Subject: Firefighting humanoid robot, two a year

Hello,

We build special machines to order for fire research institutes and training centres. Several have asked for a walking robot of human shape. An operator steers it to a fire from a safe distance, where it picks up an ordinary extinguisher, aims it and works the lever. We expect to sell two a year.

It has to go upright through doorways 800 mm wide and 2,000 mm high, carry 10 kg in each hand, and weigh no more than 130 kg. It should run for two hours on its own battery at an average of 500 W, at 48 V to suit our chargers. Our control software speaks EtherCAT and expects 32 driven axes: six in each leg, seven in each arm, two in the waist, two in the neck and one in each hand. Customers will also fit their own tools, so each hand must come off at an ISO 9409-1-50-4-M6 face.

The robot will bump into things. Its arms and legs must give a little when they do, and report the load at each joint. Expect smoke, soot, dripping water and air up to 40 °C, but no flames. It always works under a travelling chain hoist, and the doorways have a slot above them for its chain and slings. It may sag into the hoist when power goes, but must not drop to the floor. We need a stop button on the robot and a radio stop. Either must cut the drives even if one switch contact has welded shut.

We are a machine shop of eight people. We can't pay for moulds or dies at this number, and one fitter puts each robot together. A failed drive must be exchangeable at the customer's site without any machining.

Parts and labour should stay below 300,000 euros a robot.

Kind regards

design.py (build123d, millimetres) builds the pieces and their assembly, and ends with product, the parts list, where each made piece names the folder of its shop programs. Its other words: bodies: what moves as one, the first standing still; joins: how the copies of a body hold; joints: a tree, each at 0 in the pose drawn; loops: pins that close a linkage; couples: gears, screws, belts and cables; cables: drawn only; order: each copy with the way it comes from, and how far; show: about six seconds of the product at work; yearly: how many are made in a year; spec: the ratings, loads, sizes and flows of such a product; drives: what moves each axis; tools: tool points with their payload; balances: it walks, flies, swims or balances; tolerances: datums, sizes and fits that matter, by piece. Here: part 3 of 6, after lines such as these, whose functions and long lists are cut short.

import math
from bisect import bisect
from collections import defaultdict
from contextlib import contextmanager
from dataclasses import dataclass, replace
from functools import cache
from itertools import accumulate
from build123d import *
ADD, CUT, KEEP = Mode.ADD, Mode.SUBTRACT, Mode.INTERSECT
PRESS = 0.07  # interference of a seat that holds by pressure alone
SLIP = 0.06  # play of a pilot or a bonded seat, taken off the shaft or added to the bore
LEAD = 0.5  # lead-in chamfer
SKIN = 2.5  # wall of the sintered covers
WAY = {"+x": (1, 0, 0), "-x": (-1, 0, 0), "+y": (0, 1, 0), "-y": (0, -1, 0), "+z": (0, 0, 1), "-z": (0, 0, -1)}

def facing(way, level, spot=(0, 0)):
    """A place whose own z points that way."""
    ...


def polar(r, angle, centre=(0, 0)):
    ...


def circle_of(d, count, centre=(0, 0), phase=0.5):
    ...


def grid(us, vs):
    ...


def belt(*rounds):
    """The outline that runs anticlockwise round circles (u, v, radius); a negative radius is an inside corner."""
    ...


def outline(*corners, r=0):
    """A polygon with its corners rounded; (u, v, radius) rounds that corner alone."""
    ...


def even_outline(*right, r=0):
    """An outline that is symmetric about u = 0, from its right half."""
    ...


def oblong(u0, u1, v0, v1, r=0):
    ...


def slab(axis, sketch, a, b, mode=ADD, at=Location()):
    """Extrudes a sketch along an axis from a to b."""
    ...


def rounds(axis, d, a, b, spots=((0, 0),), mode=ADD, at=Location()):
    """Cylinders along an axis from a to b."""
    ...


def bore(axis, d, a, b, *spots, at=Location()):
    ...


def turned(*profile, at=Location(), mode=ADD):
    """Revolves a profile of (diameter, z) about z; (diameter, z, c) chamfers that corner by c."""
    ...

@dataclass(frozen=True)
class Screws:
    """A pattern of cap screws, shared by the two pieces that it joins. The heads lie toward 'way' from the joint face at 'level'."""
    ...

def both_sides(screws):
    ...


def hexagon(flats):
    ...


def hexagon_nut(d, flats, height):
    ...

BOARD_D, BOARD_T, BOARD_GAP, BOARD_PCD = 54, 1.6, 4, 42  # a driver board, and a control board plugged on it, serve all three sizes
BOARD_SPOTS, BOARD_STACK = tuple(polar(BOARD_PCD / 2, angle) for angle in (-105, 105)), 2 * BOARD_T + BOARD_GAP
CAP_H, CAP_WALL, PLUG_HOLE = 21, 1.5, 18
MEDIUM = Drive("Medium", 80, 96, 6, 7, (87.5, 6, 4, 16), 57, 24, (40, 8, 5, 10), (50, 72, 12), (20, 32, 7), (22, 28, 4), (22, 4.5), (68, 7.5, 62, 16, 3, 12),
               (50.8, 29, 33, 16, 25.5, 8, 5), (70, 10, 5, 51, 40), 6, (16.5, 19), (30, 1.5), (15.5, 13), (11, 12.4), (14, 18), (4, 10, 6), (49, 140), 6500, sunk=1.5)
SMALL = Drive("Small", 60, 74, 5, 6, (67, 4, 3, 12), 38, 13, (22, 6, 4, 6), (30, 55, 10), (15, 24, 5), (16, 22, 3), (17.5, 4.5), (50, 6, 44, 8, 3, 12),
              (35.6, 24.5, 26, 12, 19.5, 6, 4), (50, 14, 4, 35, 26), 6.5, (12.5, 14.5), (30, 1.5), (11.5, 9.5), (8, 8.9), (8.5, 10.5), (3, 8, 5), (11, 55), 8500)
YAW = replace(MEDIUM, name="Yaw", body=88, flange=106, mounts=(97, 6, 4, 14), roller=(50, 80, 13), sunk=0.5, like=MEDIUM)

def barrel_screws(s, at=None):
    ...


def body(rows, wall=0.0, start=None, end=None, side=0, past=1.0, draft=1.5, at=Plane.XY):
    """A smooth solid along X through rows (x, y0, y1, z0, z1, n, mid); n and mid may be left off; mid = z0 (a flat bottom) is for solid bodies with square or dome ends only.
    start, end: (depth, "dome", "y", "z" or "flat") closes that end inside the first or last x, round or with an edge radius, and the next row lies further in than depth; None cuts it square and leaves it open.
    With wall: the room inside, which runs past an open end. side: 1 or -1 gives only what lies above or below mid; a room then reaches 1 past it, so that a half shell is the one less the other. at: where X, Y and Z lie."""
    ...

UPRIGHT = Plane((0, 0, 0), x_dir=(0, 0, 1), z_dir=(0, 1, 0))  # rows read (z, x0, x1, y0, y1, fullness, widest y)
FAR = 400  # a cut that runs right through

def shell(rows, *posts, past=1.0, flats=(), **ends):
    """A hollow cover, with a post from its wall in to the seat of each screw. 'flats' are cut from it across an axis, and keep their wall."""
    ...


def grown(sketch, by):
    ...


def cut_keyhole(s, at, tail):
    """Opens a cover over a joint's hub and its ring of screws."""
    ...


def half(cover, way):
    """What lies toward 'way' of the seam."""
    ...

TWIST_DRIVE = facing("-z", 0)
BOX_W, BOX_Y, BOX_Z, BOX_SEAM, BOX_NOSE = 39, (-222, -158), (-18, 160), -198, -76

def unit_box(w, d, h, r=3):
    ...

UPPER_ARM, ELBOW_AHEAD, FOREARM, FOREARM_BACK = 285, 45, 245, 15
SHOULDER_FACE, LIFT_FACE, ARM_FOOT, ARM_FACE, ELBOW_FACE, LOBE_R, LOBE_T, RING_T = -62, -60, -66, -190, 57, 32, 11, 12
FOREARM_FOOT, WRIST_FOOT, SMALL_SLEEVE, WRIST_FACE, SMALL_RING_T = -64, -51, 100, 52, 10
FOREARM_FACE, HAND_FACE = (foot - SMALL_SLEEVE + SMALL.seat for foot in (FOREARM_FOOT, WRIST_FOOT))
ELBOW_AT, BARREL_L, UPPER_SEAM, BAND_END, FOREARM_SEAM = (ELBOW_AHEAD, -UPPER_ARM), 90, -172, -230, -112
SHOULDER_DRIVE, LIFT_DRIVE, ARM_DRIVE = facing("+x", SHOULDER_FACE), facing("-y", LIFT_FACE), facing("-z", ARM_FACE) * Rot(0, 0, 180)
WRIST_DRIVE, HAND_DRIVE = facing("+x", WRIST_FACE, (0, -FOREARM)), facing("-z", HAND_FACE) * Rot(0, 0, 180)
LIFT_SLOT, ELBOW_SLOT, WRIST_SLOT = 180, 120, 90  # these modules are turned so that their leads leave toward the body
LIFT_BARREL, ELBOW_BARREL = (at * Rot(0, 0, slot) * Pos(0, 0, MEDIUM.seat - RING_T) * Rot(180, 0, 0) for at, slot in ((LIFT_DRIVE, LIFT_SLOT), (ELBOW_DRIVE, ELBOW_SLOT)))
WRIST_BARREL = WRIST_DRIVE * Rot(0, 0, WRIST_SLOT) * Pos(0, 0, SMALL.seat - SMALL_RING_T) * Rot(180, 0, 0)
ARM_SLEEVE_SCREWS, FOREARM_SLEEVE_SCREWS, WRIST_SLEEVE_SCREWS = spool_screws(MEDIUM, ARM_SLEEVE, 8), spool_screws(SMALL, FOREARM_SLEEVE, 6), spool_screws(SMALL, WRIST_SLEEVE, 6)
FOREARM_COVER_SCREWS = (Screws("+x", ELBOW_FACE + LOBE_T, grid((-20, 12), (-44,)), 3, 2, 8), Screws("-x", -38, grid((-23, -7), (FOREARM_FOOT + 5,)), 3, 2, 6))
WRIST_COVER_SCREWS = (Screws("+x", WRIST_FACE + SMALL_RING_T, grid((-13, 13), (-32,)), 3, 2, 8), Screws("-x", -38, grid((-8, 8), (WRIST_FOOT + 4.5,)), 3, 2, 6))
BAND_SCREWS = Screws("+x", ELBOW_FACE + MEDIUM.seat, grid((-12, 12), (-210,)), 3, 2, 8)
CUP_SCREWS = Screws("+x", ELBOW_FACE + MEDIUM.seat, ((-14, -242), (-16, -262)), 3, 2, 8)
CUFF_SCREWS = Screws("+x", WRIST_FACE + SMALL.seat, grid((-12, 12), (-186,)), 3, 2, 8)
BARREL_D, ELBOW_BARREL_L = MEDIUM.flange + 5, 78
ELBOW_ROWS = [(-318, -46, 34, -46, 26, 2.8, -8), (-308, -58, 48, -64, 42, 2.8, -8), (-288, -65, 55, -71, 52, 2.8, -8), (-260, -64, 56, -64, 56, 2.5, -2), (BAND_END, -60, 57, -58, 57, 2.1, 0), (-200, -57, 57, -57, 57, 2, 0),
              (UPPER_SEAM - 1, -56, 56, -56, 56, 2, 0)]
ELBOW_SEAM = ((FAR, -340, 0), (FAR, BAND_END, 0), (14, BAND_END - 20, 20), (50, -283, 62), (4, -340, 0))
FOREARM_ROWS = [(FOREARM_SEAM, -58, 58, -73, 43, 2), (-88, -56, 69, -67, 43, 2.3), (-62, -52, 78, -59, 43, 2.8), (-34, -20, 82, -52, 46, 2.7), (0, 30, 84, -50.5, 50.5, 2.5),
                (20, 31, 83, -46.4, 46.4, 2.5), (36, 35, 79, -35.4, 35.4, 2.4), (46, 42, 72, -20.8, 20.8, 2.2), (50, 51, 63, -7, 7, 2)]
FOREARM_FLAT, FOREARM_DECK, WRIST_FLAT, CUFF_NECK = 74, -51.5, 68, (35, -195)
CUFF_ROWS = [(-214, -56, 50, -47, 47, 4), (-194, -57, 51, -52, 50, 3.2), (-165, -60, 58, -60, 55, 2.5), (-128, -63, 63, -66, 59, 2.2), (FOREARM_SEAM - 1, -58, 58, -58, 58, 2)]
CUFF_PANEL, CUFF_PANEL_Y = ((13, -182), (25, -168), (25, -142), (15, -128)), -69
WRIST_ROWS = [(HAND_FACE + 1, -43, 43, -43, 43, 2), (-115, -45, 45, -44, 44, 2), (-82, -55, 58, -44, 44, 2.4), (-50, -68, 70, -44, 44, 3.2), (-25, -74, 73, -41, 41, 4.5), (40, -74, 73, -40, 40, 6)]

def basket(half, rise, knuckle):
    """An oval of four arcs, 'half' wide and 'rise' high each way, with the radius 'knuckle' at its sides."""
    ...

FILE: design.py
@cache
def elbow_shell():
    """Flares from the upper arm's seam to the elbow's point, and on the inner side runs on over the barrel's end."""
    end = (ELBOW_BARREL * Pos(0, 0, ELBOW_BARREL_L + 0.3)).position.X
    with BuildPart() as cover:
        for t, mode in ((0, ADD), (SKIN, CUT)):
            with BuildPart(mode=mode) as form:
                slab("x", belt((*ELBOW_AT, BARREL_D / 2 - t), (4, -252, 24 - t), (-14, -286, 26 - t)), end - 21 + t, end)
                fillet(form.faces().sort_by(Axis.X)[0].edges(), 18 - t)
                add(body(ELBOW_ROWS, t, past=(-SKIN, 1), draft=0, at=UPRIGHT))
                for screws in (BAND_SCREWS, CUP_SCREWS) if t else ():
                    screws.cut(11, 0, 30)
        bore("x", BARREL_D + 1, end, FAR, ELBOW_AT)
        bore("x", MEDIUM.body + 4, end - 14, end, ELBOW_AT)
        slab("x", outline((-6, -FAR), (FAR, -FAR), (FAR, -211), (44, -211), (22, -240), (30, -UPPER_ARM), (-6, -UPPER_ARM)), end, FAR, CUT)  # the crook of the elbow
        bore("x", PLUG_HOLE, -FAR, 0, ELBOW_AT)  # cable way
    return cover.part


def make_right_elbow_cover():
    with BuildPart() as cover:
        add(elbow_shell())
        slab("y", belt(*ELBOW_SEAM), -FAR, FAR, CUT)
        for k in range(4):  # vents
            slab("y", oblong(-33, -18, -282 - 5 * k, -279.5 - 5 * k), -FAR, -30, CUT)
        BAND_SCREWS.clear(well=30)
    return cover.part


def make_right_elbow_cup():
    with BuildPart() as cup:
        add(elbow_shell())
        slab("y", grown(belt(*ELBOW_SEAM), -0.3), -FAR, FAR, KEEP)
        rounds("x", 15, 54.5, 58, ((0, -240),))  # a button, in one with the cup
        bore("y", 4, -FAR, -30, (-2, -272), (4, -304))
        CUP_SCREWS.clear(well=30)
    return cup.part


def forearm_foot(face, back, y0, y1):
    """The ring on which a small sleeve hangs, with a flat for the cover's screws."""
    return belt((0, -back, 38), (-38, 13 - back, 0), (-38, -13 - back, 0), (0, -back, 38), (face[0] - 1, y0 - 12, -12), (face[1], y0, 0), (face[1], y1, 0), (face[0] - 1, y1 + 12, -12))


def make_right_forearm_bracket():
    face, top = (ELBOW_FACE, ELBOW_FACE + LOBE_T), FOREARM_FOOT + SMALL_RING_T
    with BuildPart() as bracket:
        slab("x", belt((0, 0, LOBE_R), (-LOBE_R, FOREARM_FOOT, 0), (20, FOREARM_FOOT, 0), (20, top, 0)), *face)
        slab("z", forearm_foot(face, FOREARM_BACK, -LOBE_R, 20), FOREARM_FOOT, top)
        bore("z", SMALL.body - 2, FOREARM_FOOT, top, (0, -FOREARM_BACK))
        MEDIUM.cut_output(facing("+x", ELBOW_FACE), LOBE_T)
        FOREARM_SLEEVE_SCREWS.clear(well=SMALL_RING_T)
        FOREARM_COVER_SCREWS[0].tap(LOBE_T)
        FOREARM_COVER_SCREWS[1].tap()
    return bracket.part

@cache
def forearm_shell():
    with BuildPart() as cover:
        shell(FOREARM_ROWS, *FOREARM_COVER_SCREWS, flats=[("y", oblong(FOREARM_FLAT, FAR, -FAR, FAR))], past=(1, -SKIN))
        with BuildPart():  # deck under the barrel's rear half
            add(body(FOREARM_ROWS, SKIN / 2, draft=0, at=UPRIGHT))
            slab("z", oblong(-FAR, ELBOW_FACE - 0.5, -FAR, -4), FOREARM_DECK - 2, FOREARM_DECK, KEEP)
            slab("z", oblong(0, FAR, -LOBE_R - 0.5, 0), -FAR, 0, CUT)
        slab("x", outline((-FAR, FOREARM_DECK), (17, FOREARM_DECK), (70, -128), (70, FAR), (-FAR, FAR)), -FAR, ELBOW_FACE - 0.5, CUT)  # the crook of the elbow
        cut_keyhole(MEDIUM, facing("+x", ELBOW_FACE), 40)
        bore("x", PLUG_HOLE, -FAR, 0, (-FOREARM_BACK, -76))  # cable way
        for screws in FOREARM_COVER_SCREWS:
            screws.clear(well=50)
    return cover.part


def make_right_forearm_outer_shell():
    return half(forearm_shell(), "+x")


def make_right_forearm_inner_shell():
    with BuildPart() as cover:
        add(half(forearm_shell(), "-x"))
        slab("z", oblong(-5, ELBOW_FACE - 1, -LOBE_R, -4), FOREARM_DECK - 2, FOREARM_DECK)  # its deck runs on to the bracket
    return cover.part


def make_forearm_link():
    face, low = WRIST_FACE + SMALL.seat, FOREARM_FACE - SMALL_RING_T
    with BuildPart() as link:
        slab("z", belt((0, 0, 22), (face, -22, 0), (face, 22, 0)), low, FOREARM_FACE)
        slab("x", belt((0, -FOREARM, SMALL.flange / 2), (34, low - 1, -12), (22, FOREARM_FACE, 0), (-22, FOREARM_FACE, 0), (-34, low - 1, -12)), face - SMALL_RING_T, face)
        SMALL.cut_output(facing("-z", FOREARM_FACE), SMALL_RING_T)
        SMALL.cut_mount(WRIST_DRIVE * Rot(0, 0, WRIST_SLOT), SMALL_RING_T, SMALL_RING_T)
        barrel_screws(SMALL, WRIST_BARREL).tap(SMALL_RING_T)
        CUFF_SCREWS.tap()
    return link.part


def make_forearm_cuff():
    with BuildPart() as cuff:
        loft([facing("-y", CUFF_PANEL_Y + 2.5 * out) * grown(even_outline(*CUFF_PANEL, r=5), out) for out in (0, 9)])  # raised panel
        shell(CUFF_ROWS, CUFF_SCREWS, flats=[("x", oblong(*sorted((sign * CUFF_NECK[0], sign * FAR)), -FAR, CUFF_NECK[1], 6)) for sign in (-1, 1)])
        bore("x", SMALL.flange + 6, -FAR, FAR, (0, -FOREARM))
        bore("x", 4, 0, FAR, (14, -128), (14, -138))
        CUFF_SCREWS.clear(well=30)
    return cuff.part


def make_wrist_bracket():
    face, top = (WRIST_FACE, WRIST_FACE + SMALL_RING_T), WRIST_FOOT + SMALL_RING_T
    with BuildPart() as bracket:
        slab("x", belt((0, 0, 22), (-22, WRIST_FOOT, 0), (22, WRIST_FOOT, 0)), *face)
        slab("z", forearm_foot(face, 0, -22, 22), WRIST_FOOT, top)
        bore("z", SMALL.body - 2, WRIST_FOOT, top)
        SMALL.cut_output(facing("+x", WRIST_FACE), SMALL_RING_T)
        WRIST_SLEEVE_SCREWS.clear(well=SMALL_RING_T)
        WRIST_COVER_SCREWS[0].tap(SMALL_RING_T)
        WRIST_COVER_SCREWS[1].tap()
    return bracket.part


@cache
def wrist_shell():
    with BuildPart() as cover:
        add(body(WRIST_ROWS, -1.5, draft=0, at=UPRIGHT))
        slab("y", outline((12, -112), (30, -112), (40, -58), (18, -58), r=3), -FAR, FAR, KEEP)  # raised panels
        shell(WRIST_ROWS, *WRIST_COVER_SCREWS, flats=[("y", oblong(WRIST_FLAT, FAR, -FAR, FAR))], end=(40, "y"))
        for sign in (-1, 1):  # seams of the cable hatches
            slab("y", oblong(-FAR, FAR, -113, -112), sign * 43, sign * FAR, CUT)
        slab("x", oblong(-FAR, FAR, -40, FAR), -61, WRIST_FACE - 0.5, CUT)
        cut_keyhole(SMALL, facing("+x", WRIST_FACE), 36)
        for k in range(5):  # vents
            slab("x", oblong(-12, 12, -62 - 5 * k, -59.5 - 5 * k), 0, FAR, CUT)
        bore("x", PLUG_HOLE, -FAR, 0, (0, 0), (0, -63))  # cable ways
        for screws in WRIST_COVER_SCREWS:
            screws.clear(well=50)
    return cover.part


def make_wrist_outer_shell():
    return half(wrist_shell(), "+x")


def make_wrist_inner_shell():
    return half(wrist_shell(), "-x")


# ---------------------------------------------------------------- hand; its palm faces +y
ADAPTER_END, CELL_END, PALM_FACE, PALM_TOP, CELL_D = -45, -77, -81, -86, 64
FINGER_W, FINGER_R, FINGER_PITCH, PHALANX, KNUCKLE, FINGERTIP, FINGER_PIN = 16, 7, 22, 30, 21, 22, 3
# One tendon runs from the spool over pulleys out to each fingertip and back, and on to the spool again: a finger that meets the work stops, and the others close on.
# In a finger each strand weaves from the back of an idler to the palm side of a pulley on the joint's pin: there it touches no nylon, and keeps its lever over the whole curl.
# Each knuckle swings sideways on a pin that stands between the tendon's pull and the elastic cord's: the open hand fans out, and the tendon draws it together. That makes 19 joints.
DRUM, DRUM_TRACKS, TENDON, FINGER_CURL, THUMB_CURL, HAND_SHAFT, SHAFT_FLAT = 16, (3.5, 8.5), 1, 70, 45, 6, 2.25
PULLEY_D, PULLEY_W, PULLEY_PLAY, PULLEY_PIN, PULLEY_WAY, TENDON_WAY = 9, 2.5, 0.3, 10, 36, 2.4
PULLEY_R = (PULLEY_D - TENDON) / 2  # of the tendon's middle: its lever at every joint, and each strand's distance from the finger's middle
PALM_PULLEY_R = FINGER_PITCH / 2 - PULLEY_R  # these turn the tendon from one finger to the next
TONGUE, FORK_GAP = (2 * PULLEY_R + sign * (PULLEY_W + 2 * PULLEY_PLAY) for sign in (-1, 1))
FINGER_IDLER, TIP_SLANT = 11, 25  # an idler stands this far above each joint; the strands run to the tip's pulley at this slant
WEAVE, LEAVE = (math.degrees(math.asin(2 * PULLEY_R / run)) for run in (FINGER_IDLER, PHALANX - FINGER_IDLER))  # slants of the strands before and after a joint; together they are more than the curl
TIP_PULLEY = Rot(-TIP_SLANT, 0, 0) * Pos(0, PULLEY_R, -FINGER_IDLER) * Rot(90, 0, -90)
SPREAD_X, SPREAD_PIN, ROOT_BACK, ROOT_TOP = 1.5, 24, -10, 5  # a knuckle's pin stands this far off its middle, on the side to which it spreads
CORD, CORD_Y, CORD_ROOT, TIP_KNOT, PALM_KNOT = 1.5, -5, (5, -8), -6, 12  # the elastic cord lies behind the pins, stretched by a quarter, and is knotted at both ends
CELL_SCREWS = Screws("-z", ADAPTER_END, circle_of(52, 4, phase=0), 4, 22, 30)
PALM_SCREWS = Screws("-z", CELL_END, circle_of(50, 4), 6, CELL_END - PALM_TOP, 20)  # ISO 9409-1-50-4-M6
PALM_ROWS = [(-186, -48, 48, -15, 12, 6), (-150, -48, 48, -17, 14, 4), (-114, -41, 46, -18, 16, 3), (PALM_TOP + 1, -30, 30, -16, 14, 3)]
PALM_ARCH = (6, -64, 120)  # centre and radius of the line of the knuckles
DIGITS = {  # root, sideways swing in the open hand, and each joint's curl in the fist
    **{name: (Pos(FINGER_PITCH * k, 0, z), spread, (FINGER_CURL,) * 3)
       for name, k, z, spread in (("little", -1.5, -171, -20), ("ring", -0.5, -176, -7), ("middle", 0.5, -178, 4), ("index", 1.5, -175, 13))},
    "thumb": (Pos(34, 26, -116) * Rot(90, 0, 0) * Rot(0, 0, 160), -30, (THUMB_CURL,) * 2)}
*FINGERS, THUMB = (root for root, _, _ in DIGITS.values())
SPOOL_TURN = round(sum(2 * PULLEY_R * sum(curls) + 2 * SPREAD_X * abs(spread) for _, spread, curls in DIGITS.values()) / (DRUM + TENDON))  # degrees that wind in 67 mm of each end, from the open hand to the fist
MOTOR_Z, STRAP_Z, STRAP_L = -143.5, -121, 40
HAND_MOTOR, HAND_MOTOR_D, HAND_MOTOR_L = facing("-z", MOTOR_Z, (0, -7)), 22, 56
STRAP_SCREWS = Screws("-y", -12, grid((-23, 23), (STRAP_Z,)), 3, 3, 9.5)
CASE_Y, CASE_W, CASE_TOP, CASE_LID, CASE_PORT = (-58, -34), 35, -3, 2, (-51.5, -38)
CASE_SCREWS = Screws("-z", CELL_END, grid((-22, 22), (-46,)), 3, CELL_END - PALM_FACE, 9.5)
CASE_LID_SCREWS = Screws("-y", CASE_Y[0] + CASE_LID, grid((5 - CASE_W, CASE_W - 5), (CELL_END + 5, CASE_TOP - 5)), 2.5, CASE_LID, 6.5)
HAND_BOARD = facing("-y", CASE_Y[1] - 7.5, (0, CASE_PORT[1]))
HAND_BOARD_SCREWS = Screws("+z", 0, BOARD_SPOTS, 2.5, BOARD_STACK, 13, HAND_BOARD)


def strand(root, side, z):
    return (root * Pos(side * PULLEY_R, -PULLEY_R, z)).position


def off_drum(track, toward):
    """Where the tendon leaves the drum for that point."""
    centre, r = (HAND_MOTOR * Pos(0, 0, track)).position, (DRUM + TENDON) / 2
    line = toward - centre
    return centre + Vector(polar(r, math.degrees(math.atan2(line.Y, line.X) - math.acos(r / line.length))))


def tendon_runs():
    """The tendon's runs in the palm, before, between and after the fingers: their corners, their pulleys' radius, and the way that each pulley's pocket opens. Between fingers one pulley makes both corners."""
    little, index = FINGERS[0], FINGERS[-1]
    level = lambda root, side, z: strand(root, side, z - root.position.Z)
    first, last = level(little, -1, MOTOR_Z - DRUM_TRACKS[0]), Vector(strand(THUMB, 1, 0).X, -10, MOTOR_Z - DRUM_TRACKS[1])
    between = []
    for a, b in zip(FINGERS, FINGERS[1:]):
        top = max(a.position.Z, b.position.Z) + ROOT_TOP + 4 + PALM_PULLEY_R
        between.append(([strand(a, 1, 0), level(a, 1, top), level(b, -1, top), strand(b, -1, 0)], PALM_PULLEY_R, ("-z",)))
    return [([off_drum(DRUM_TRACKS[0], first), first, strand(little, -1, 0)], PULLEY_R, ("-x",)), *between,
            ([strand(index, 1, 0), strand(THUMB, -1, THUMB.position.Y + PULLEY_R), strand(THUMB, -1, 0)], PULLEY_R, ("-y",)),
            ([strand(THUMB, 1, 0), strand(THUMB, 1, THUMB.position.Y - last.Y), last, off_drum(DRUM_TRACKS[1], last)], PULLEY_R, ("-y", "+x"))]


def bends(corners, r):
    """At each corner of a run: the pulley's centre and axis, and the tendon's spots and headings round it."""
    for a, corner, b in zip(corners, corners[1:], corners[2:]):
        come, go = (corner - a).normalized(), (b - corner).normalized()
        wrap, normal = come.get_angle(go), come.cross(go).normalized()
        centre = corner + (go - come).normalized() * r / math.cos(math.radians(wrap / 2))
        headings = [come.rotate(Axis((0, 0, 0), normal), wrap * share) for share in (0.05, 0.5, 0.95)]
        yield centre, normal, [(centre + h.cross(normal) * r, h) for h in headings]


def pulleys(corners, r, openings):
    for (centre, normal, _), opening in zip(bends(corners, r), openings):
        way, outward = Vector(WAY[opening]), normal * math.copysign(1, normal.dot(Vector(centre.X, centre.Y)))
        yield Plane(centre, x_dir=way - normal * way.dot(normal), z_dir=outward).location


def weave(side, z, face, *angles):
    """A strand's spots and headings, toward the fingertip, round a pulley at height z of a bone: on its palm side (face 1) or its back (-1)."""
    return [(Vector(side * PULLEY_R, face * PULLEY_R * c, z + PULLEY_R * s), Vector(0, face * s, -c)) for c, s in (polar(1, angle) for angle in angles)]


def cut_pulley_pocket(at, r=PULLEY_R):
    half = PULLEY_W / 2 + PULLEY_PLAY
    slab("z", belt((0, 0, r + 1), (PULLEY_WAY, 0, r + 1)), -half, half, CUT, at)
    bore("z", FINGER_PIN - PRESS, -PULLEY_PIN / 2, 24, at=at)
    if r == PULLEY_R:
        bore("x", 4.6, FINGER_PIN, PULLEY_WAY, at=at)  # lets the powder out


def make_pulley(r):
    d, half = 2 * r + TENDON, PULLEY_W / 2
    with BuildPart() as pulley:
        turned((FINGER_PIN + SLIP, -half), (d, -half), (d, -TENDON), (d - 2.6 * TENDON, 0), (d, TENDON), (d, half), (FINGER_PIN + SLIP, half))
    return pulley.part


def make_hand_adapter():
    with BuildPart() as adapter:
        turned((0, 0), (CELL_D, 0, 1), (CELL_D, -6), (46, -6), (46, ADAPTER_END + 13), (CELL_D, ADAPTER_END + 13), (CELL_D, ADAPTER_END, LEAD), (40, ADAPTER_END), (40, -6), (0, -6))
        bore("z", SMALL.pilot, -6, 0)
        SMALL.output(facing("-z", 0)).clear()
        SMALL.output_dowels(facing("-z", 0)).slide()
        CELL_SCREWS.tap()
    return adapter.part


def make_wrist_force_sensor():
    with BuildPart() as sensor:
        turned((0, ADAPTER_END), (CELL_D, ADAPTER_END, 1), (CELL_D, CELL_END, 1), (31.5, CELL_END), (31.5, CELL_END + 5), (0, CELL_END + 5))
        CELL_SCREWS.clear(well=20)
        PALM_SCREWS.tap()
    return sensor.part


def make_wrist_plate():
    """Lies between force sensor and palm, and carries the board case."""
    with BuildPart() as plate:
        slab("z", oblong(-CASE_W - 1, CASE_W + 1, CASE_Y[0], CASE_W + 1, 10), PALM_FACE, CELL_END)
        bore("z", 32, PALM_FACE, CELL_END)
        PALM_SCREWS.clear()
        CASE_SCREWS.clear()
    return plate.part


def spread_pin(root, spread):
    return root * Pos(math.copysign(SPREAD_X, spread), 0, 0)


def make_right_palm():
    play, side = PULLEY_PLAY, FINGER_W / 2 + PULLEY_PLAY
    with BuildPart() as palm:
        add(body(PALM_ROWS, draft=0, at=UPRIGHT))
        rounds("y", 2 * PALM_ARCH[2], -FAR, FAR, (PALM_ARCH[:2],), KEEP)
        turned((0, PALM_TOP), (2 * CASE_W, PALM_TOP, 1), (2 * CASE_W, PALM_FACE), (31.2, PALM_FACE), (31.2, CELL_END + 4, LEAD), (0, CELL_END + 4))
        slab("z", oblong(-15, 12, -15, 12, 5), -6, 25, at=THUMB)
        for root, spread, _ in DIGITS.values():
            pin, cord_x = spread_pin(root, spread), math.copysign(CORD_ROOT[0], spread)
            for angle in (0, spread):  # the socket's sides stop the knuckle
                slab("y", oblong(-side, side, -30, ROOT_TOP + 1.5, 3), ROOT_BACK - play, FINGER_R + play, CUT, pin * Rot(0, -angle, 0) * pin.inverse() * root)
            bore("z", CORD + 0.5, 0, PALM_KNOT, (cord_x, CORD_ROOT[1]), at=root)
            bore("y", 4.5, -24, CORD_ROOT[1] + 1.3, (cord_x, PALM_KNOT), at=root)  # the elastic cord is knotted here
            bore("y", FINGER_PIN - PRESS, -24, 24, at=pin)
        for corners, r, openings in tendon_runs():
            if r == PULLEY_R:
                for a, b in zip(corners, corners[1:]):
                    bore("z", TENDON_WAY, -0.5, (b - a).length, at=Plane(a, z_dir=b - a).location)
            for place in pulleys(corners, r, openings):
                cut_pulley_pocket(place, r)
        bore("z", HAND_MOTOR_D + 0.6, -HAND_MOTOR_L - 1, 0, at=HAND_MOTOR)  # bed of the motor
        slab("y", oblong(-HAND_MOTOR_D / 2 - 0.3, HAND_MOTOR_D / 2 + 0.3, MOTOR_Z - 1, MOTOR_Z + HAND_MOTOR_L + 1), -FAR, HAND_MOTOR.position.Y, CUT)
        slab("y", oblong(-14, 14, MOTOR_Z - 12.5, MOTOR_Z, 1), -FAR, 7.3, CUT)  # chamber of the spool
        slab("y", oblong(-27.5, 27.5, STRAP_Z - STRAP_L / 2 - 0.5, STRAP_Z + STRAP_L / 2 + 0.5), -FAR, STRAP_SCREWS.level, CUT)
        STRAP_SCREWS.cut(2.3, -9, 0)
        PALM_SCREWS.clear(well=FAR)
    return palm.part


def make_hand_motor_case():
    with BuildPart() as case:
        turned((0, -HAND_MOTOR_L), (HAND_MOTOR_D, -HAND_MOTOR_L, 1), (HAND_MOTOR_D, 0, LEAD), (HAND_SHAFT + 0.1, 0), (HAND_SHAFT + 0.1, -10), (0, -10))
    return case.part


def make_hand_motor_shaft():
    with BuildPart() as shaft:
        rounds("z", HAND_SHAFT - SLIP / 2, -10, 11.5)
        slab("z", oblong(SHAFT_FLAT, HAND_SHAFT, -HAND_SHAFT, HAND_SHAFT), 0.5, 12, CUT)
    return shaft.part


def make_tendon_spool():
    """Its broached hole drives by the shaft's flat. The tendon's ends leave on opposite sides, so that their pulls cancel on the shaft."""
    with BuildPart() as spool:
        turned((HAND_SHAFT, 0.5), (DRUM + 6, 0.5), (DRUM + 6, 2), (DRUM, 2), (DRUM, 10), (DRUM + 6, 10), (DRUM + 6, 11.5), (HAND_SHAFT, 11.5))
        slab("z", oblong(SHAFT_FLAT, 4, -3, 3), 0.5, 11.5)
        bore("z", 1.6, 0, 12, (-DRUM / 2 - 1.2, 0))  # an end is knotted behind each flange
    return spool.part


def make_motor_strap():
    with BuildPart() as strap:
        slab("z", belt((-27, STRAP_SCREWS.level, 0), (-27, -15, 0), (-19.5, -22, -7), (0, -7, 17), (19.5, -22, -7), (27, -15, 0), (27, STRAP_SCREWS.level, 0)), STRAP_Z - STRAP_L / 2, STRAP_Z + STRAP_L / 2)
        bore("z", HAND_MOTOR_D + SLIP, -FAR, 0, (0, HAND_MOTOR.position.Y))
        STRAP_SCREWS.clear()
    return strap.part


def make_hand_board_case():
    with BuildPart() as case:
        slab("y", oblong(-CASE_W, CASE_W, CELL_END, CASE_TOP, 4), CASE_LID_SCREWS.level, CASE_Y[1])
        slab("y", oblong(2 - CASE_W, CASE_W - 2, CELL_END + 11, CASE_TOP - 2, 2), -FAR, CASE_Y[1] - SKIN, CUT)
        CASE_LID_SCREWS.cut(8.4, -20, 0, ADD)
        CASE_LID_SCREWS.cut(1.7, -6, 0)
        for screws in (HAND_BOARD_SCREWS, replace(HAND_BOARD_SCREWS, at=HAND_BOARD * Rot(0, 0, 180))):  # for either hand
            screws.cut(6, -5.5, 0, ADD)
            screws.cut(1.7, -6.3, 0)
        bore("x", 6, -FAR, FAR, CASE_PORT)  # potted with silicone round the leads
        CASE_SCREWS.cut(2.3, -9, 0)
    return case.part


def make_hand_board_lid():
    with BuildPart() as lid:
        slab("y", oblong(-CASE_W, CASE_W, CELL_END, CASE_TOP, 4), CASE_Y[0], CASE_LID_SCREWS.level)
        chamfer(lid.faces().sort_by(Axis.Y)[0].edges(), 1)
        turned((4, 0), (8, 0), (8, 1, 0.3), (4, 1), at=facing("-y", CASE_Y[0], (0, CELL_END + 18)))
        CASE_LID_SCREWS.cut(2.5, 0, CASE_LID)
    return lid.part


def make_small_tapping_screw(length):
    with BuildPart() as screw:
        turned((0, -length), (0.5, -length), (2.2, 1.7 - length), (2.2, 0), (4.2, 0), (4.2, 1.8, 0.7), (0, 1.8))
    return screw.part


def cut_finger_fork(length, top=FAR):
    """The fork for the next segment, with the ways of the idlers and their strands."""
    floor = FINGER_R + 0.5 - length
    slab("x", outline((-FAR, floor), (0, floor), (18, floor + 7), (18, -FAR), (-FAR, -FAR)), -FORK_GAP / 2, FORK_GAP / 2, CUT)
    for sign in (-1, 1):
        slab("x", oblong(-PULLEY_D / 2 - 0.4, PULLEY_D / 2 + 0.4, -FAR, top), sign * TONGUE / 2, sign * FORK_GAP / 2, CUT)
    bore("x", FINGER_PIN - PRESS, -FINGER_W, FINGER_W, (0, -length), (0, FINGER_IDLER - length))


def finger_bone(length, end, edge, cord_end):
    """A segment hanging by its tongue from its pin."""
    side, clear, groove, bed = FINGER_W / 2, FINGER_R + 0.5, CORD / 2 + 0.25, -CORD_Y - CORD / 2
    with BuildPart() as bone:
        slab("x", belt((0, 0, FINGER_R), (0, -length, end)), -side, side)
        fillet(bone.faces().filter_by(Axis.X).edges(), edge)
        for sign in (-1, 1):
            slab("x", outline((-FAR, -clear), (0, -clear), (18, -clear - 7), (18, FAR), (-FAR, FAR)), sign * TONGUE / 2, sign * side, CUT)
        slab("x", oblong(0.2 - FINGER_R, -2, 0, FINGER_R + 0.1), -TONGUE / 2, TONGUE / 2)  # this heel stops the finger just past straight
        with BuildPart(mode=CUT):  # the elastic cord lies in this groove, and winds on its bed as the joint curls
            slab("x", outline((-FAR, cord_end), (0, cord_end), (0, 0), (FAR, 0), (FAR, FAR), (-FAR, FAR)), -groove, groove)
            slab("x", belt((0, 0, bed), (0, -FAR, bed)), -groove, groove, CUT)
        bore("x", FINGER_PIN + 0.3, -side, side)
    return bone.part


def make_right_knuckle():
    """It spreads toward +x."""
    side, groove = FINGER_W / 2, CORD / 2 + 0.25
    with BuildPart() as knuckle:
        slab("x", belt((FINGER_R, FAR, 0), (ROOT_BACK, FAR, 0), (ROOT_BACK + 8, -6, 8), (0, -KNUCKLE, FINGER_R)), -side, side)
        fillet([e for e in knuckle.faces().filter_by(Axis.X).edges() if e.center().Z < FAR - 1], 2)
        slab("y", oblong(-side, side, -FAR, ROOT_TOP, 4), -FAR, FAR, KEEP)
        cut_finger_fork(KNUCKLE, FINGER_IDLER - KNUCKLE + PULLEY_D / 2 + 0.5)
        slab("x", oblong(-FORK_GAP / 2, -TONGUE / 2, -7, FAR), -side, side, CUT)  # the strands swing in this slot
        cord_x = CORD_ROOT[0]
        slab("y", belt((cord_x - 1, 10, groove + 1), (cord_x - 6, -2, groove - 6), (0, -14, groove), (cord_x, -3, groove)), -FAR, CORD_ROOT[1] + groove, CUT)
        bore("y", FINGER_PIN + 0.3, -FAR, FAR, (SPREAD_X, 0))
    return knuckle.part


def make_phalanx():
    with BuildPart() as phalanx:
        add(finger_bone(PHALANX, FINGER_R, 3, -FAR))
        cut_finger_fork(PHALANX)
    return phalanx.part


def make_fingertip():
    half = PULLEY_W / 2 + PULLEY_PLAY
    with BuildPart() as tip:
        add(finger_bone(FINGERTIP, FINGER_R - 1, 4, TIP_KNOT))
        cut_pulley_pocket(TIP_PULLEY)
        for sign in (-1, 1):  # ways of the strands
            slab("z", oblong(-FINGER_IDLER, 0, sign * TONGUE / 2, sign * (PULLEY_R + 1)), -half, half, CUT, TIP_PULLEY)
        slab("y", oblong(-TONGUE / 2, TONGUE / 2, TIP_KNOT - 6, TIP_KNOT + 1), -FAR, CORD_Y + 1.3, CUT)  # takes the cord's knot
    return tip.part


def make_finger_pin(length):
    with BuildPart() as pin:
        turned((0, 0), (FINGER_PIN, 0, 0.3), (FINGER_PIN, length, 0.3), (0, length))
    return pin.part


# ---------------------------------------------------------------- torso; z = 0 is the face of the waist's yaw drive
SHOULDER_AT, SHOULDER_SWEEP = (225, 75, 301), 20
SHOULDER = Pos(SHOULDER_AT) * Rot(0, 0, SHOULDER_SWEEP)
OTHER_SHOULDER = Pos(-SHOULDER_AT[0], *SHOULDER_AT[1:]) * Rot(0, 0, 180 - SHOULDER_SWEEP)
TORSO_W, TORSO_BACK, TORSO_FRONT, FRAME_T, BACK_T, BLADE = 105, -135, 100, 8, 4, 52
BASE_Z, SHELF_Z, TOP_Z = -MEDIUM.seat + FRAME_T, SHOULDER_AT[2] - BLADE, SHOULDER_AT[2] + BLADE + FRAME_T  # upper faces
BLADE_X, PACK_Y, PACK_LOW = SHOULDER_FACE + MEDIUM.seat, TORSO_BACK - BACK_T, -34
SIDE_X = TORSO_W - FRAME_T / 2
BASE_SCREWS = Screws("-z", BASE_Z, grid((-SIDE_X, SIDE_X), (-110, -20, 70)), 4, FRAME_T, 16)
SHELF_SCREWS = Screws("+z", SHELF_Z - FRAME_T, grid((-SIDE_X, SIDE_X), (-25, 25, 75)), 4, 4, 12)
TOP_SCREWS = Screws("+z", TOP_Z - FRAME_T, grid((-SIDE_X, SIDE_X), (-125, -92, -59)), 4, 4, 12)
BLADE_SPOTS = grid((BLADE_X - RING_T / 2,), (-38, 38))
BLADE_LOW_SCREWS, BLADE_TOP_SCREWS = Screws("-z", -BLADE, BLADE_SPOTS, 6, FRAME_T, 20), Screws("+z", BLADE, BLADE_SPOTS, 6, FRAME_T, 20)
BACK_SCREWS = Screws("-y", TORSO_BACK, grid((-SIDE_X, SIDE_X), (45, 130, 215)) + grid((-84, 84), (TOP_Z - FRAME_T / 2,)), 4, BACK_T, 12)
PACK_SCREWS = Screws("-y", PACK_Y, grid((-92, 92), (0, 90, 175)), 3, 3, 6)
FLANK_SCREWS = Screws("+x", TORSO_W, grid((-60, 88), (36, 190)), 3, 2, 8)
CHEST_SCREWS = Screws("+y", TORSO_FRONT, grid((-SIDE_X, SIDE_X), (60, 210)), 3, 3, 10)
COLLAR_SCREWS = Screws("+z", TOP_Z, ((98, -112), (98, -76)), 3, SKIN, 8)
EYES, EYE_LUG, EYE_H, NECK_Y, NECKLINE = grid((-150, 150), (-30,)), ((TORSO_W + 2, -65), (160, -45)), 22.5, 22, (362, 100)
GLAND = facing("-z", PACK_LOW, (62, -159))
BATTERY, BATTERY_Y, VISION = (142, 68, 325, 6), -83, (170, 46, 170)
BATTERY_SCREWS = Screws("-z", BASE_Z, grid((-60, 60), (BATTERY_Y - 24, BATTERY_Y + 24)), 5, FRAME_T, 16)
VISION_SCREWS = Screws("-z", BASE_Z, grid((-70, 70), (88,)), 4, FRAME_T, 16)
POWER_BOARD, POWER_Z, STANDOFF = (130, 130), 92, 8
POWER_SCREWS = Screws("-y", PACK_Y - STANDOFF, (*grid((-60, 60), (POWER_Z - 60, POWER_Z - 20, POWER_Z + 60)), (0, POWER_Z + 2)), 3, BOARD_T, 6)
SOCKETS = {"minus": (-23, 57), "plus": (-8, 57), "feed": (8, 57), "rail": (23, 57), "arm": (44, 58), "coil": (60, 28), "dump": (-46, 32), "switch": (44, 37), "tether": (18, 33),  # on the power board
           "radio": (46, 27), "stop": (-48, 17), "start": (-60, 13), "heat": (-37, 12), "neck": (-48, 9), "neck bus": (-59, 3), "vision": (-10, -34), "motion": (-12, -45), "waist": (9, -45), "leg": (39, -48)}
UNITS_Z = 298
CONTACTORS = [facing("-y", PACK_Y, (x, UNITS_Z)) for x in (-74, -31)]
CONTACTOR_SCREWS = Screws("+z", 0, grid((0,), (-28, 28)), 4, 4, 8)
RELAY_BOX, RELAY_REAR = (-99, -6, UNITS_Z - 40, UNITS_Z + 40), -196
RELAY_SCREWS = Screws("-y", PACK_Y, grid((-92, -13), (UNITS_Z - 45, UNITS_Z + 45)), 4, 4, 8)
GROMMET_HOLE, GROMMET_PANEL, PACK_REAR = 8, 1.5, -202
NOTCH = Pos(0, PACK_REAR, 172) * Rot(16, 0, 0)  # floor of the back housing's V notch, which closes over the power board
GROMMETS = [NOTCH * Pos(x, 16, 0) for x in (-8, 8)]
WAY_Y = PACK_Y - 4  # these cables lie on the back plate, and pass notches that are sealed with silicone
PACK_WAYS, RELAY_WAYS = {"feed": 10, "rail": 22, "coil": (-36, 36), "lan": 93}, {"feed": -46, "rail": -34, "coil": (-74, -23)}
SIDE_TRUSS, BACK_TRUSS, TRUSS_X = (-126, -78, 238, 344), (-183, PACK_Y, 252, 350), 104
TRUSS_SCREWS = Screws("-y", PACK_Y, grid((TRUSS_X,), (247, 355)), 3, 4, 8)
DUMP, DUMP_TAGS = facing("-y", PACK_Y, (-80, 132)) * Rot(0, 0, 90), 72.5  # size HS50: 72.5 over its tags at most, holes 39.7 x 21.4
DUMP_SCREWS = Screws("+z", 0, ((-19.85, 10.7), (19.85, -10.7)), 3, 2.5, 6)
THERMOSTAT = facing("+y", TORSO_BACK, (DUMP.position.X, DUMP.position.Z))  # on the plate's other face, right behind the dump resistor
THERMOSTAT_SCREWS = Screws("+z", 0, grid((-12, 12), (0,)), 3, 0.7, 6)
RADIO, RADIO_SCREWS = facing("-y", PACK_Y, (46, UNITS_Z)) * Rot(0, 0, 90), Screws("+z", 0, grid((-52, 52), (0,)), 4, 4, 8)
STOP_AT, STOP_REACH, POD_R, POD_W, POD_L, STOP_T = Pos(-78, RELAY_REAR, 292), 76, 19, 34, 28, 4  # the fitting behind the shoulders carries the emergency stop
STOP_BUTTON = facing("-z", -POD_R, (0, -STOP_REACH - 16))
STOP_SCREWS = Screws("-y", 0, grid((-12, 12), (-26, 26)), 3, STOP_T, 9.5)
POD_SCREWS = both_sides(Screws("+x", POD_W / 2, ((-STOP_REACH - 6, 11),), 3, STOP_T, 9.5))
CHEST_ROWS = [(8, -110, 110, 54, 146, 5), (120, -111, 111, 48, 152, 5), (165, -120, 120, 26, 174, 4), (235, -130, 130, 16, 184, 3.5), (290, -124, 124, 36, 164, 3), (328, -112, 112, 66, 134, 3)]
DOME_Y, DOME_Z = 186, 218
DOME, BUTTON_D, BUTTON_L, BUTTON_PANEL = facing("+y", DOME_Y, (0, DOME_Z)), 16, 20, 5  # 16 mm panel holes
START_BUTTON, MAIN_SWITCH = Pos(0, 24, 34.5) * Rot(-20, 0, 0), facing("+x", 100, (130, 128))


def truss_windows(u0, u1, v0, v1, count):
    """Triangles between two chords, which leave a zigzag of bars."""
    step = (v1 - v0) / (count + 1)
    return [outline((base, v0 + k * step + 4), (base, v0 + (k + 2) * step - 4), (tip, v0 + (k + 1) * step), r=3.5)
            for k in range(count) for base, tip in [(u0, u1) if k % 2 else (u1, u0)]]


def make_torso_base():
    with BuildPart() as base:
        slab("z", oblong(-TORSO_W, TORSO_W, TORSO_BACK, TORSO_FRONT), BASE_Z - FRAME_T, BASE_Z)
        YAW.cut_mount(TWIST_DRIVE, FRAME_T, FRAME_T)
        for window in ((-90, -58, -48, 70), (58, 90, -48, 70), (-48, 48, -112, -64)):  # cable ways
            slab("z", oblong(*window, 11), 0, BASE_Z, CUT)
        for screws in (BASE_SCREWS, BATTERY_SCREWS, VISION_SCREWS):
            screws.clear()
    return base.part


def make_right_torso_side():
    with BuildPart() as side:
        slab("x", oblong(TORSO_BACK, TORSO_FRONT, BASE_Z, TOP_SCREWS.level), TORSO_W - FRAME_T, TORSO_W)
        slab("x", oblong(-52, FAR, SHELF_Z - FRAME_T, FAR, 3.5), 0, FAR, CUT)
        for window in truss_windows(*SIDE_TRUSS, 3):
            slab("x", window, 0, FAR, CUT)
        for y0, y1 in ((-119, -68), (-52, 8), (16, 80)):
            slab("x", oblong(y0, y1, BASE_Z + 15, SHELF_Z - FRAME_T - 15, 11), 0, TORSO_W - (2 if y1 < 0 else 0), CUT)
        for screws in (BASE_SCREWS, SHELF_SCREWS, TOP_SCREWS, BACK_SCREWS, CHEST_SCREWS):
            screws.tap()
        FLANK_SCREWS.tap(FRAME_T)
    return side.part


def blade_corners():
    return [tuple((SHOULDER * Pos(BLADE_X, y, 0)).position)[:2] for y in (-50, 50)]


def make_torso_shelf():
    rear, front = blade_corners()
    with BuildPart() as shelf:
        slab("z", even_outline((TORSO_W, -48), rear, front, (120, TORSO_FRONT - 1)), SHELF_Z - FRAME_T, SHELF_Z)
        slab("z", oblong(-86, 86, -32, 82, 20), 0, FAR, CUT)
        SHELF_SCREWS.clear(well=FRAME_T)
        for at in (SHOULDER, OTHER_SHOULDER):
            replace(BLADE_LOW_SCREWS, at=at).clear()
    return shelf.part


def make_shoulder_plate():
    with BuildPart() as plate:
        slab("x", oblong(-50, 50, -BLADE, BLADE), BLADE_X - RING_T, BLADE_X)
        MEDIUM.cut_mount(SHOULDER_DRIVE, RING_T, RING_T)
        BLADE_LOW_SCREWS.tap()
        BLADE_TOP_SCREWS.tap()
    return plate.part

def make_torso_top():
    rear, front = blade_corners()
    with BuildPart() as top:
        slab("z", even_outline((TORSO_W + 2, TORSO_BACK), *EYE_LUG, rear, front, (110, front[1]), (84, 24), (34, 24), (34, 51)), TOP_Z - FRAME_T, TOP_Z)  # the head nods into the notches
        fillet([e for e in top.edges().filter_by(Axis.Z) if round(e.center().Y) in (EYE_LUG[0][1], EYE_LUG[1][1], 24)], 11)
        slab("z", oblong(-BATTERY[0] / 2 - 3, BATTERY[0] / 2 + 3, BATTERY_Y - BATTERY[1] / 2 - 3, BATTERY_Y + BATTERY[1] / 2 + 3, 11), 0, FAR, CUT)  # the battery lifts out here
        bore("z", SERVO_HUB + 2, 0, FAR, (0, NECK_Y))
        bore("z", 9, 0, FAR, (0, -30), (30, TORSO_BACK + 7.5))  # cable ways
        bore("z", 10, 0, FAR, *EYES)
        for x in (-84, 84):
            slab("z", oblong(x - 42, x + 42, -34, 12, 11), 0, TOP_Z - 2, CUT)
        replace(SERVO_SCREWS, at=NECK_SERVO).clear(well=FRAME_T)
        BACK_SCREWS.tap()
        TOP_SCREWS.clear(well=FRAME_T)
        bore("z", COLLAR_SCREWS.d, 0, FAR, *[(sign * x, y) for x, y in COLLAR_SCREWS.spots for sign in (-1, 1)])
        for at in (SHOULDER, OTHER_SHOULDER):
            replace(BLADE_TOP_SCREWS, at=at).clear()
    return top.part


def make_back_plate():
    with BuildPart() as plate:
        slab("y", oblong(-TORSO_W - 3, TORSO_W + 3, PACK_LOW, TOP_Z + 3, 6), PACK_Y, TORSO_BACK)
        slab("y", oblong(-70, 70, -FAR, 6, 8), -FAR, 0, CUT)  # way of the cables and of the pelvis box
        slab("y", oblong(-26, 26, 152, 182, 8), -FAR, 0, CUT)
        bore("y", 14, -FAR, 0, *grid((-82, 82), (32, 56)), *grid((-50, 50), (175,)))
        BACK_SCREWS.clear()
        bore("y", 3, -FAR, 0, *PACK_SCREWS.spots, *POWER_SCREWS.spots, *[(sign * x, z) for x, z in TRUSS_SCREWS.spots for sign in (-1, 1)])
        for at, screws in (*[(at, CONTACTOR_SCREWS) for at in CONTACTORS], (RADIO, RADIO_SCREWS), (DUMP, DUMP_SCREWS), (THERMOSTAT, THERMOSTAT_SCREWS), (None, RELAY_SCREWS)):
            replace(screws, at=at).tap()
    return plate.part


def cut_cable_ways(ways, low, top):
    for name, places in ways.items():
        r = {"coil": 2, "lan": 3}.get(name, 4)
        for x in places if name == "coil" else (places,):
            slab("z", belt((x, WAY_Y, r), (x, TORSO_BACK, r)), low, top, CUT)


def make_back_housing():
    def facets(t):
        return even_outline((TORSO_W + 4 - t, PACK_Y), (TORSO_W + 4 - t, -168 + t / 2), (46 - t / 3, PACK_REAR + t))

    def form(t):
        with BuildPart(mode=Mode.PRIVATE) as solid:
            slab("z", facets(t), PACK_LOW + t, UNITS_Z)
            slab("y", even_outline((44 + t / 2, -t), (92 + t / 2, 38 - t), (FAR, 38 - t), (FAR, FAR)), -FAR, FAR, CUT, NOTCH)
            slab("x", outline((-FAR, 10 + t), (PACK_REAR + t, 10 + t), (-180 + t, PACK_LOW + t), (-FAR, PACK_LOW - 1)), -FAR, FAR, CUT)
        return solid.part

    with BuildPart() as housing:
        add(form(0))
        with BuildPart(mode=CUT):
            add(form(SKIN))
            PACK_SCREWS.cut(11, 0, 80)
        cut_cable_ways(PACK_WAYS, 180, FAR)
        for at in GROMMETS:
            bore("z", GROMMET_HOLE, -SKIN, 0, at=at)
            bore("z", 14, -SKIN, -GROMMET_PANEL, at=at)
        PACK_SCREWS.clear(well=80)
        bore("x", 6, -FAR, FAR, *grid((-154,), (25, 65, 110, 150, 200)))
        for x, z in grid((-72, 72), (-10, 70, 155)):
            slab("y", oblong(x - 10, x + 10, z - 3, z + 3, 2.5), -FAR, -170, CUT)
        bore("z", 20.4, -SKIN, 0, at=GLAND)
        slab("y", oblong(-BOX_W - 6, BOX_W + 6, -FAR, 18, 18), -FAR, 0, CUT)  # takes the pelvis box when the waist leans back
    return housing.part


def make_back_truss():
    rear, front, low, top = BACK_TRUSS
    with BuildPart() as truss:
        slab("x", outline((front, low), (front, top), (rear, top), (rear, low + 12), (rear + 14, low)), -2.5, 2.5)
        slab("y", oblong(-4, 4, low - 10, top + 10, 3), front - TRUSS_SCREWS.grip, front)
        for window in truss_windows(rear + 4, front - 6, low + 1, top - 1, 4):
            slab("x", window, -FAR, FAR, CUT)
        replace(TRUSS_SCREWS, at=Pos(-TRUSS_X, 0, 0)).clear()
    return truss.part


def make_contactor_cover():
    x0, x1, low, top = RELAY_BOX
    with BuildPart() as cover:
        slab("y", oblong(*RELAY_BOX, 6), RELAY_REAR, PACK_Y)
        slab("y", oblong(x0, x1, low - 10, top + 10, 4), PACK_Y - RELAY_SCREWS.grip, PACK_Y)
        with BuildPart(mode=CUT):
            slab("y", oblong(x0 + SKIN, x1 - SKIN, low + SKIN, top - SKIN, 6 - SKIN), RELAY_REAR + SKIN, PACK_Y)
            replace(STOP_SCREWS, at=STOP_AT).cut(7, -5.5, 0)
        replace(STOP_SCREWS, at=STOP_AT).cut(2.3, -9, 0)
        cut_cable_ways(RELAY_WAYS, 0, UNITS_Z)
        RELAY_SCREWS.clear()
    return cover.part


def make_right_flank_cover():
    with BuildPart() as cover:
        slab("x", outline((-124, BASE_Z - 6), (TORSO_FRONT - 1, BASE_Z - 6), (TORSO_FRONT - 1, 228), (-54, 228), (-56, 202), (-82, 202), (-120, 80), r=4), TORSO_W, TORSO_W + 7)
        chamfer(cover.faces().sort_by(Axis.X)[-1].edges(), 3)
        slab("x", outline((-108, 46), (78, 46), (78, 180), (-76, 180), r=6), TORSO_W, TORSO_W + 7 - SKIN, CUT)
        for y in (-60, -24, 12, 48):  # ribs
            slab("x", oblong(y - 1.5, y + 1.5, 46, 180), TORSO_W, TORSO_W + 7)
        FLANK_SCREWS.clear(well=8)
    return cover.part


def make_right_collar_cover():
    def plan(t):
        rear, front = (tuple((SHOULDER * Pos(BLADE_X + t, y, 0)).position)[:2] for y in (-51 - t, 52))
        (_, root), (x, y) = EYE_LUG
        return [(TORSO_W + t, TORSO_BACK + 1), (TORSO_W + t, root - t, 13 - t), (x + t, y - t / 2), rear, front]

    with BuildPart() as cover:
        slab("z", outline(*plan(5), *reversed(plan(5 - SKIN))), 231, TOP_Z)
        slab("z", outline(*plan(5), *reversed(plan(0.6)[3:]), (163, -41), (92, -67), (92, TORSO_BACK + 1)), TOP_Z, TOP_Z + SKIN)
        bore("x", MEDIUM.flange + 3, BLADE_X, 0, at=SHOULDER)
        for window in truss_windows(*SIDE_TRUSS, 3):
            slab("x", window, 0, FAR, CUT)
        COLLAR_SCREWS.clear()
    return cover.part


def make_chest_cover():
    with BuildPart() as cover:
        shell(CHEST_ROWS, CHEST_SCREWS, start=(8, "flat"), end=(14, "flat"))
        slab("y", oblong(-FAR, FAR, -FAR, FAR), -FAR, TORSO_FRONT + 0.5, CUT)
        CHEST_SCREWS.cut(8, 0, 1, ADD)
        bore("y", 2 * NECKLINE[1], 0, FAR, (0, NECKLINE[0]))  # room for the chin
        rounds("y", 108, DOME_Y - 18, DOME_Y, ((0, DOME_Z),))
        bore("y", 96, 0, FAR, (0, DOME_Z))
        for x, z in grid((-92, 92), range(180, 261, 10)):  # vents
            if z != CHEST_SCREWS.spots[1][1]:
                slab("y", oblong(x - 12, x + 12, z - 2, z + 2), 140, FAR, CUT)
        with BuildPart():  # recess of the main switch
            slab("z", oblong(-14, 14, -23, 23, 6), -BUTTON_PANEL, 20, at=MAIN_SWITCH)
            add(body(CHEST_ROWS, SKIN / 2, draft=0, at=UPRIGHT), mode=KEEP)
        slab("z", oblong(-11, 11, -20, 20, 4), 0, 30, CUT, MAIN_SWITCH)
        bore("z", BUTTON_D + 0.2, -BUTTON_PANEL, 0, at=MAIN_SWITCH)
        bore("x", 5, 90, FAR, *grid((120, 134), (66, 90)))
        CHEST_SCREWS.clear(well=100)
        bore("x", 22, -FAR, FAR, (TORSO_FRONT + 4, SHOULDER_AT[2] - 8))  # cable ways
    return cover.part


def make_chest_dome():
    with BuildPart() as dome:
        with BuildSketch(Plane.XZ):
            add(basket(53, 38, 31))
            add(basket(45, 38 - SKIN, 31), mode=CUT)
            Rectangle(FAR, FAR, align=(Align.MIN, Align.MIN), mode=KEEP)
        revolve(axis=Axis.Z)
        turned((90, 0), (95.4, 0), (95.4, -10, LEAD), (90, -10))
        rounds("z", 24, -BUTTON_PANEL, 0, at=START_BUTTON)
        bore("z", BUTTON_D + 0.2, -BUTTON_PANEL, 0, at=START_BUTTON)
        bore("z", 23, -2 * BUTTON_PANEL, -BUTTON_PANEL, at=START_BUTTON)
    return dome.part


def make_push_button():
    with BuildPart() as button:
        turned((0, -BUTTON_L), (14, -BUTTON_L), (14, -12), (BUTTON_D, -12), (BUTTON_D, 0), (18, 0), (18, 2, 1), (12, 2), (12, 1.5), (0, 1.5))
    return button.part


def make_button_nut():
    return hexagon_nut(BUTTON_D, 19, 3)


def make_battery():
    with BuildPart() as pack:
        add(unit_box(*BATTERY).moved(Pos(0, BATTERY_Y, BASE_Z)))
        BATTERY_SCREWS.tap()
    return pack.part


def make_vision_computer():
    with BuildPart() as computer:
        add(unit_box(*VISION).moved(Pos(0, VISION_SCREWS.spots[0][1] + 10, BASE_Z)))
        VISION_SCREWS.tap()
    return computer.part


def make_power_board():
    with BuildPart() as board:
        add(unit_box(*POWER_BOARD, BOARD_T))
        bore("z", 3.2, 0, BOARD_T, *[(x, z - POWER_Z) for x, z in POWER_SCREWS.spots])
    return board.part


def make_standoff():
    with BuildPart() as post:
        slab("z", hexagon(5.5), 0, STANDOFF)
        rounds("z", 3, -BACK_T, 0)
        bore("z", 3, 2, STANDOFF)
    return post.part


def make_contactor():
    with BuildPart() as relay:
        slab("z", belt((0, -28, 7), (0, 0, 21), (0, 28, 7), (0, 0, 21)), 0, CONTACTOR_SCREWS.grip)
        rounds("z", 40, 0, 38)
        rounds("z", 8, 38, 44, grid((-9, 9), (0,)))
        CONTACTOR_SCREWS.clear()
    return relay.part


def make_grommet():
    lip = 1.8
    with BuildPart() as grommet:
        turned((5, lip, 0.3), (12, lip, 0.6), (12, 0), (GROMMET_HOLE, 0), (GROMMET_HOLE, -GROMMET_PANEL), (12, -GROMMET_PANEL), (12, -GROMMET_PANEL - lip, 0.6), (5, -GROMMET_PANEL - lip, 0.3))
    return grommet.part


def make_dump_resistor():
    with BuildPart() as resistor:
        slab("x", oblong(-8, 8, 0, 16, 1), -25, 25)
        rounds("x", 4, -29, 29, ((0, 8),))
        slab("z", oblong(-DUMP_TAGS / 2, DUMP_TAGS / 2, -1.8, 1.8, 1), 7.5, 8.5)
        DUMP_SCREWS.cut(9, 0, DUMP_SCREWS.grip, ADD)
        DUMP_SCREWS.clear(well=16)
    return resistor.part


def make_thermostat():
    with BuildPart() as switch:
        slab("z", belt((-12, 0, 4), (0, 0, 10), (12, 0, 4), (0, 0, 10)), 0, THERMOSTAT_SCREWS.grip)
        turned((0, 0), (17, 0), (17, 2), (15, 2), (15, 11, 0.4), (0, 11))
        for x in (-6, 6):  # tabs 6.3 x 0.8
            slab("x", oblong(-3.15, 3.15, 10, 20, 1), x - 0.4, x + 0.4)
        THERMOSTAT_SCREWS.clear()
    return switch.part


def make_radio():
    with BuildPart() as radio:
        add(unit_box(116, 24, RADIO_SCREWS.grip))
        add(unit_box(90, 84, 36))
        for k in range(-3, 4):
            slab("z", oblong(11 * k - 2, 11 * k + 2, -34, 34), 33, 36, CUT)
        RADIO_SCREWS.clear()
    return radio.part


def make_stop_bracket():
    side, tip = POD_W / 2, -STOP_REACH
    with BuildPart() as bracket:
        slab("x", belt((0, -31, 0), (0, 31, 0), (tip - 5, POD_R - 7, 7), (tip - 5, 7 - POD_R, 7)), -side - STOP_T, side + STOP_T)
        slab("z", oblong(-side, side, tip + 3, -STOP_T, 2), -FAR, FAR, CUT)
        slab("z", oblong(-side, side, -FAR, tip), -FAR, FAR, CUT)
        for window in (((-8, 21), (-8, -21), (-38, 0)), ((-12, 25), (-42, 4), (-64, 17)), ((-12, -25), (-42, -4), (-64, -17)), ((-47, 0), (-70, 14), (-70, -14))):
            slab("x", outline(*window, r=2), -FAR, FAR, CUT)
        bore("y", 5.4, tip, tip + 3, (0, -3))
        STOP_SCREWS.clear()
        for screws in POD_SCREWS:
            screws.clear()
    return bracket.part


def make_stop_pod():
    front, centre = -STOP_REACH, -STOP_REACH - POD_L
    with BuildPart() as pod:
        slab("x", belt((front, -POD_R, 0), (front, POD_R, 0), (centre, 0, POD_R)), -POD_W / 2, POD_W / 2)
        fillet([e for face in pod.faces().filter_by(Axis.X) for e in face.edges() if e.center().Y < front - 1], 3)
        with BuildPart(mode=CUT):
            slab("x", belt((front, BUTTON_PANEL - POD_R, 0), (front, POD_R - 3, 0), (centre, 1, POD_R - 4)), 3 - POD_W / 2, POD_W / 2 - 3)
            slab("x", oblong(front - 11, 0, 6.5, FAR, 2), -FAR, FAR, CUT)
        bore("z", BUTTON_D + 0.2, -BUTTON_PANEL, 0, at=STOP_BUTTON)
        for screws in POD_SCREWS:
            screws.cut(2.3, -9, 0)
            bore("z", 22, -1, 0, at=facing(screws.way, screws.level, (centre, 0)))
    return pod.part


def make_stop_button():
    with BuildPart() as button:
        turned((0, -BUTTON_L), (14, -BUTTON_L), (14, -12), (BUTTON_D, -12), (BUTTON_D, 0), (20, 0), (20, 7), (14, 7), (14, 12), (26, 12, 2), (26, 28, 6), (0, 28))
    return button.part
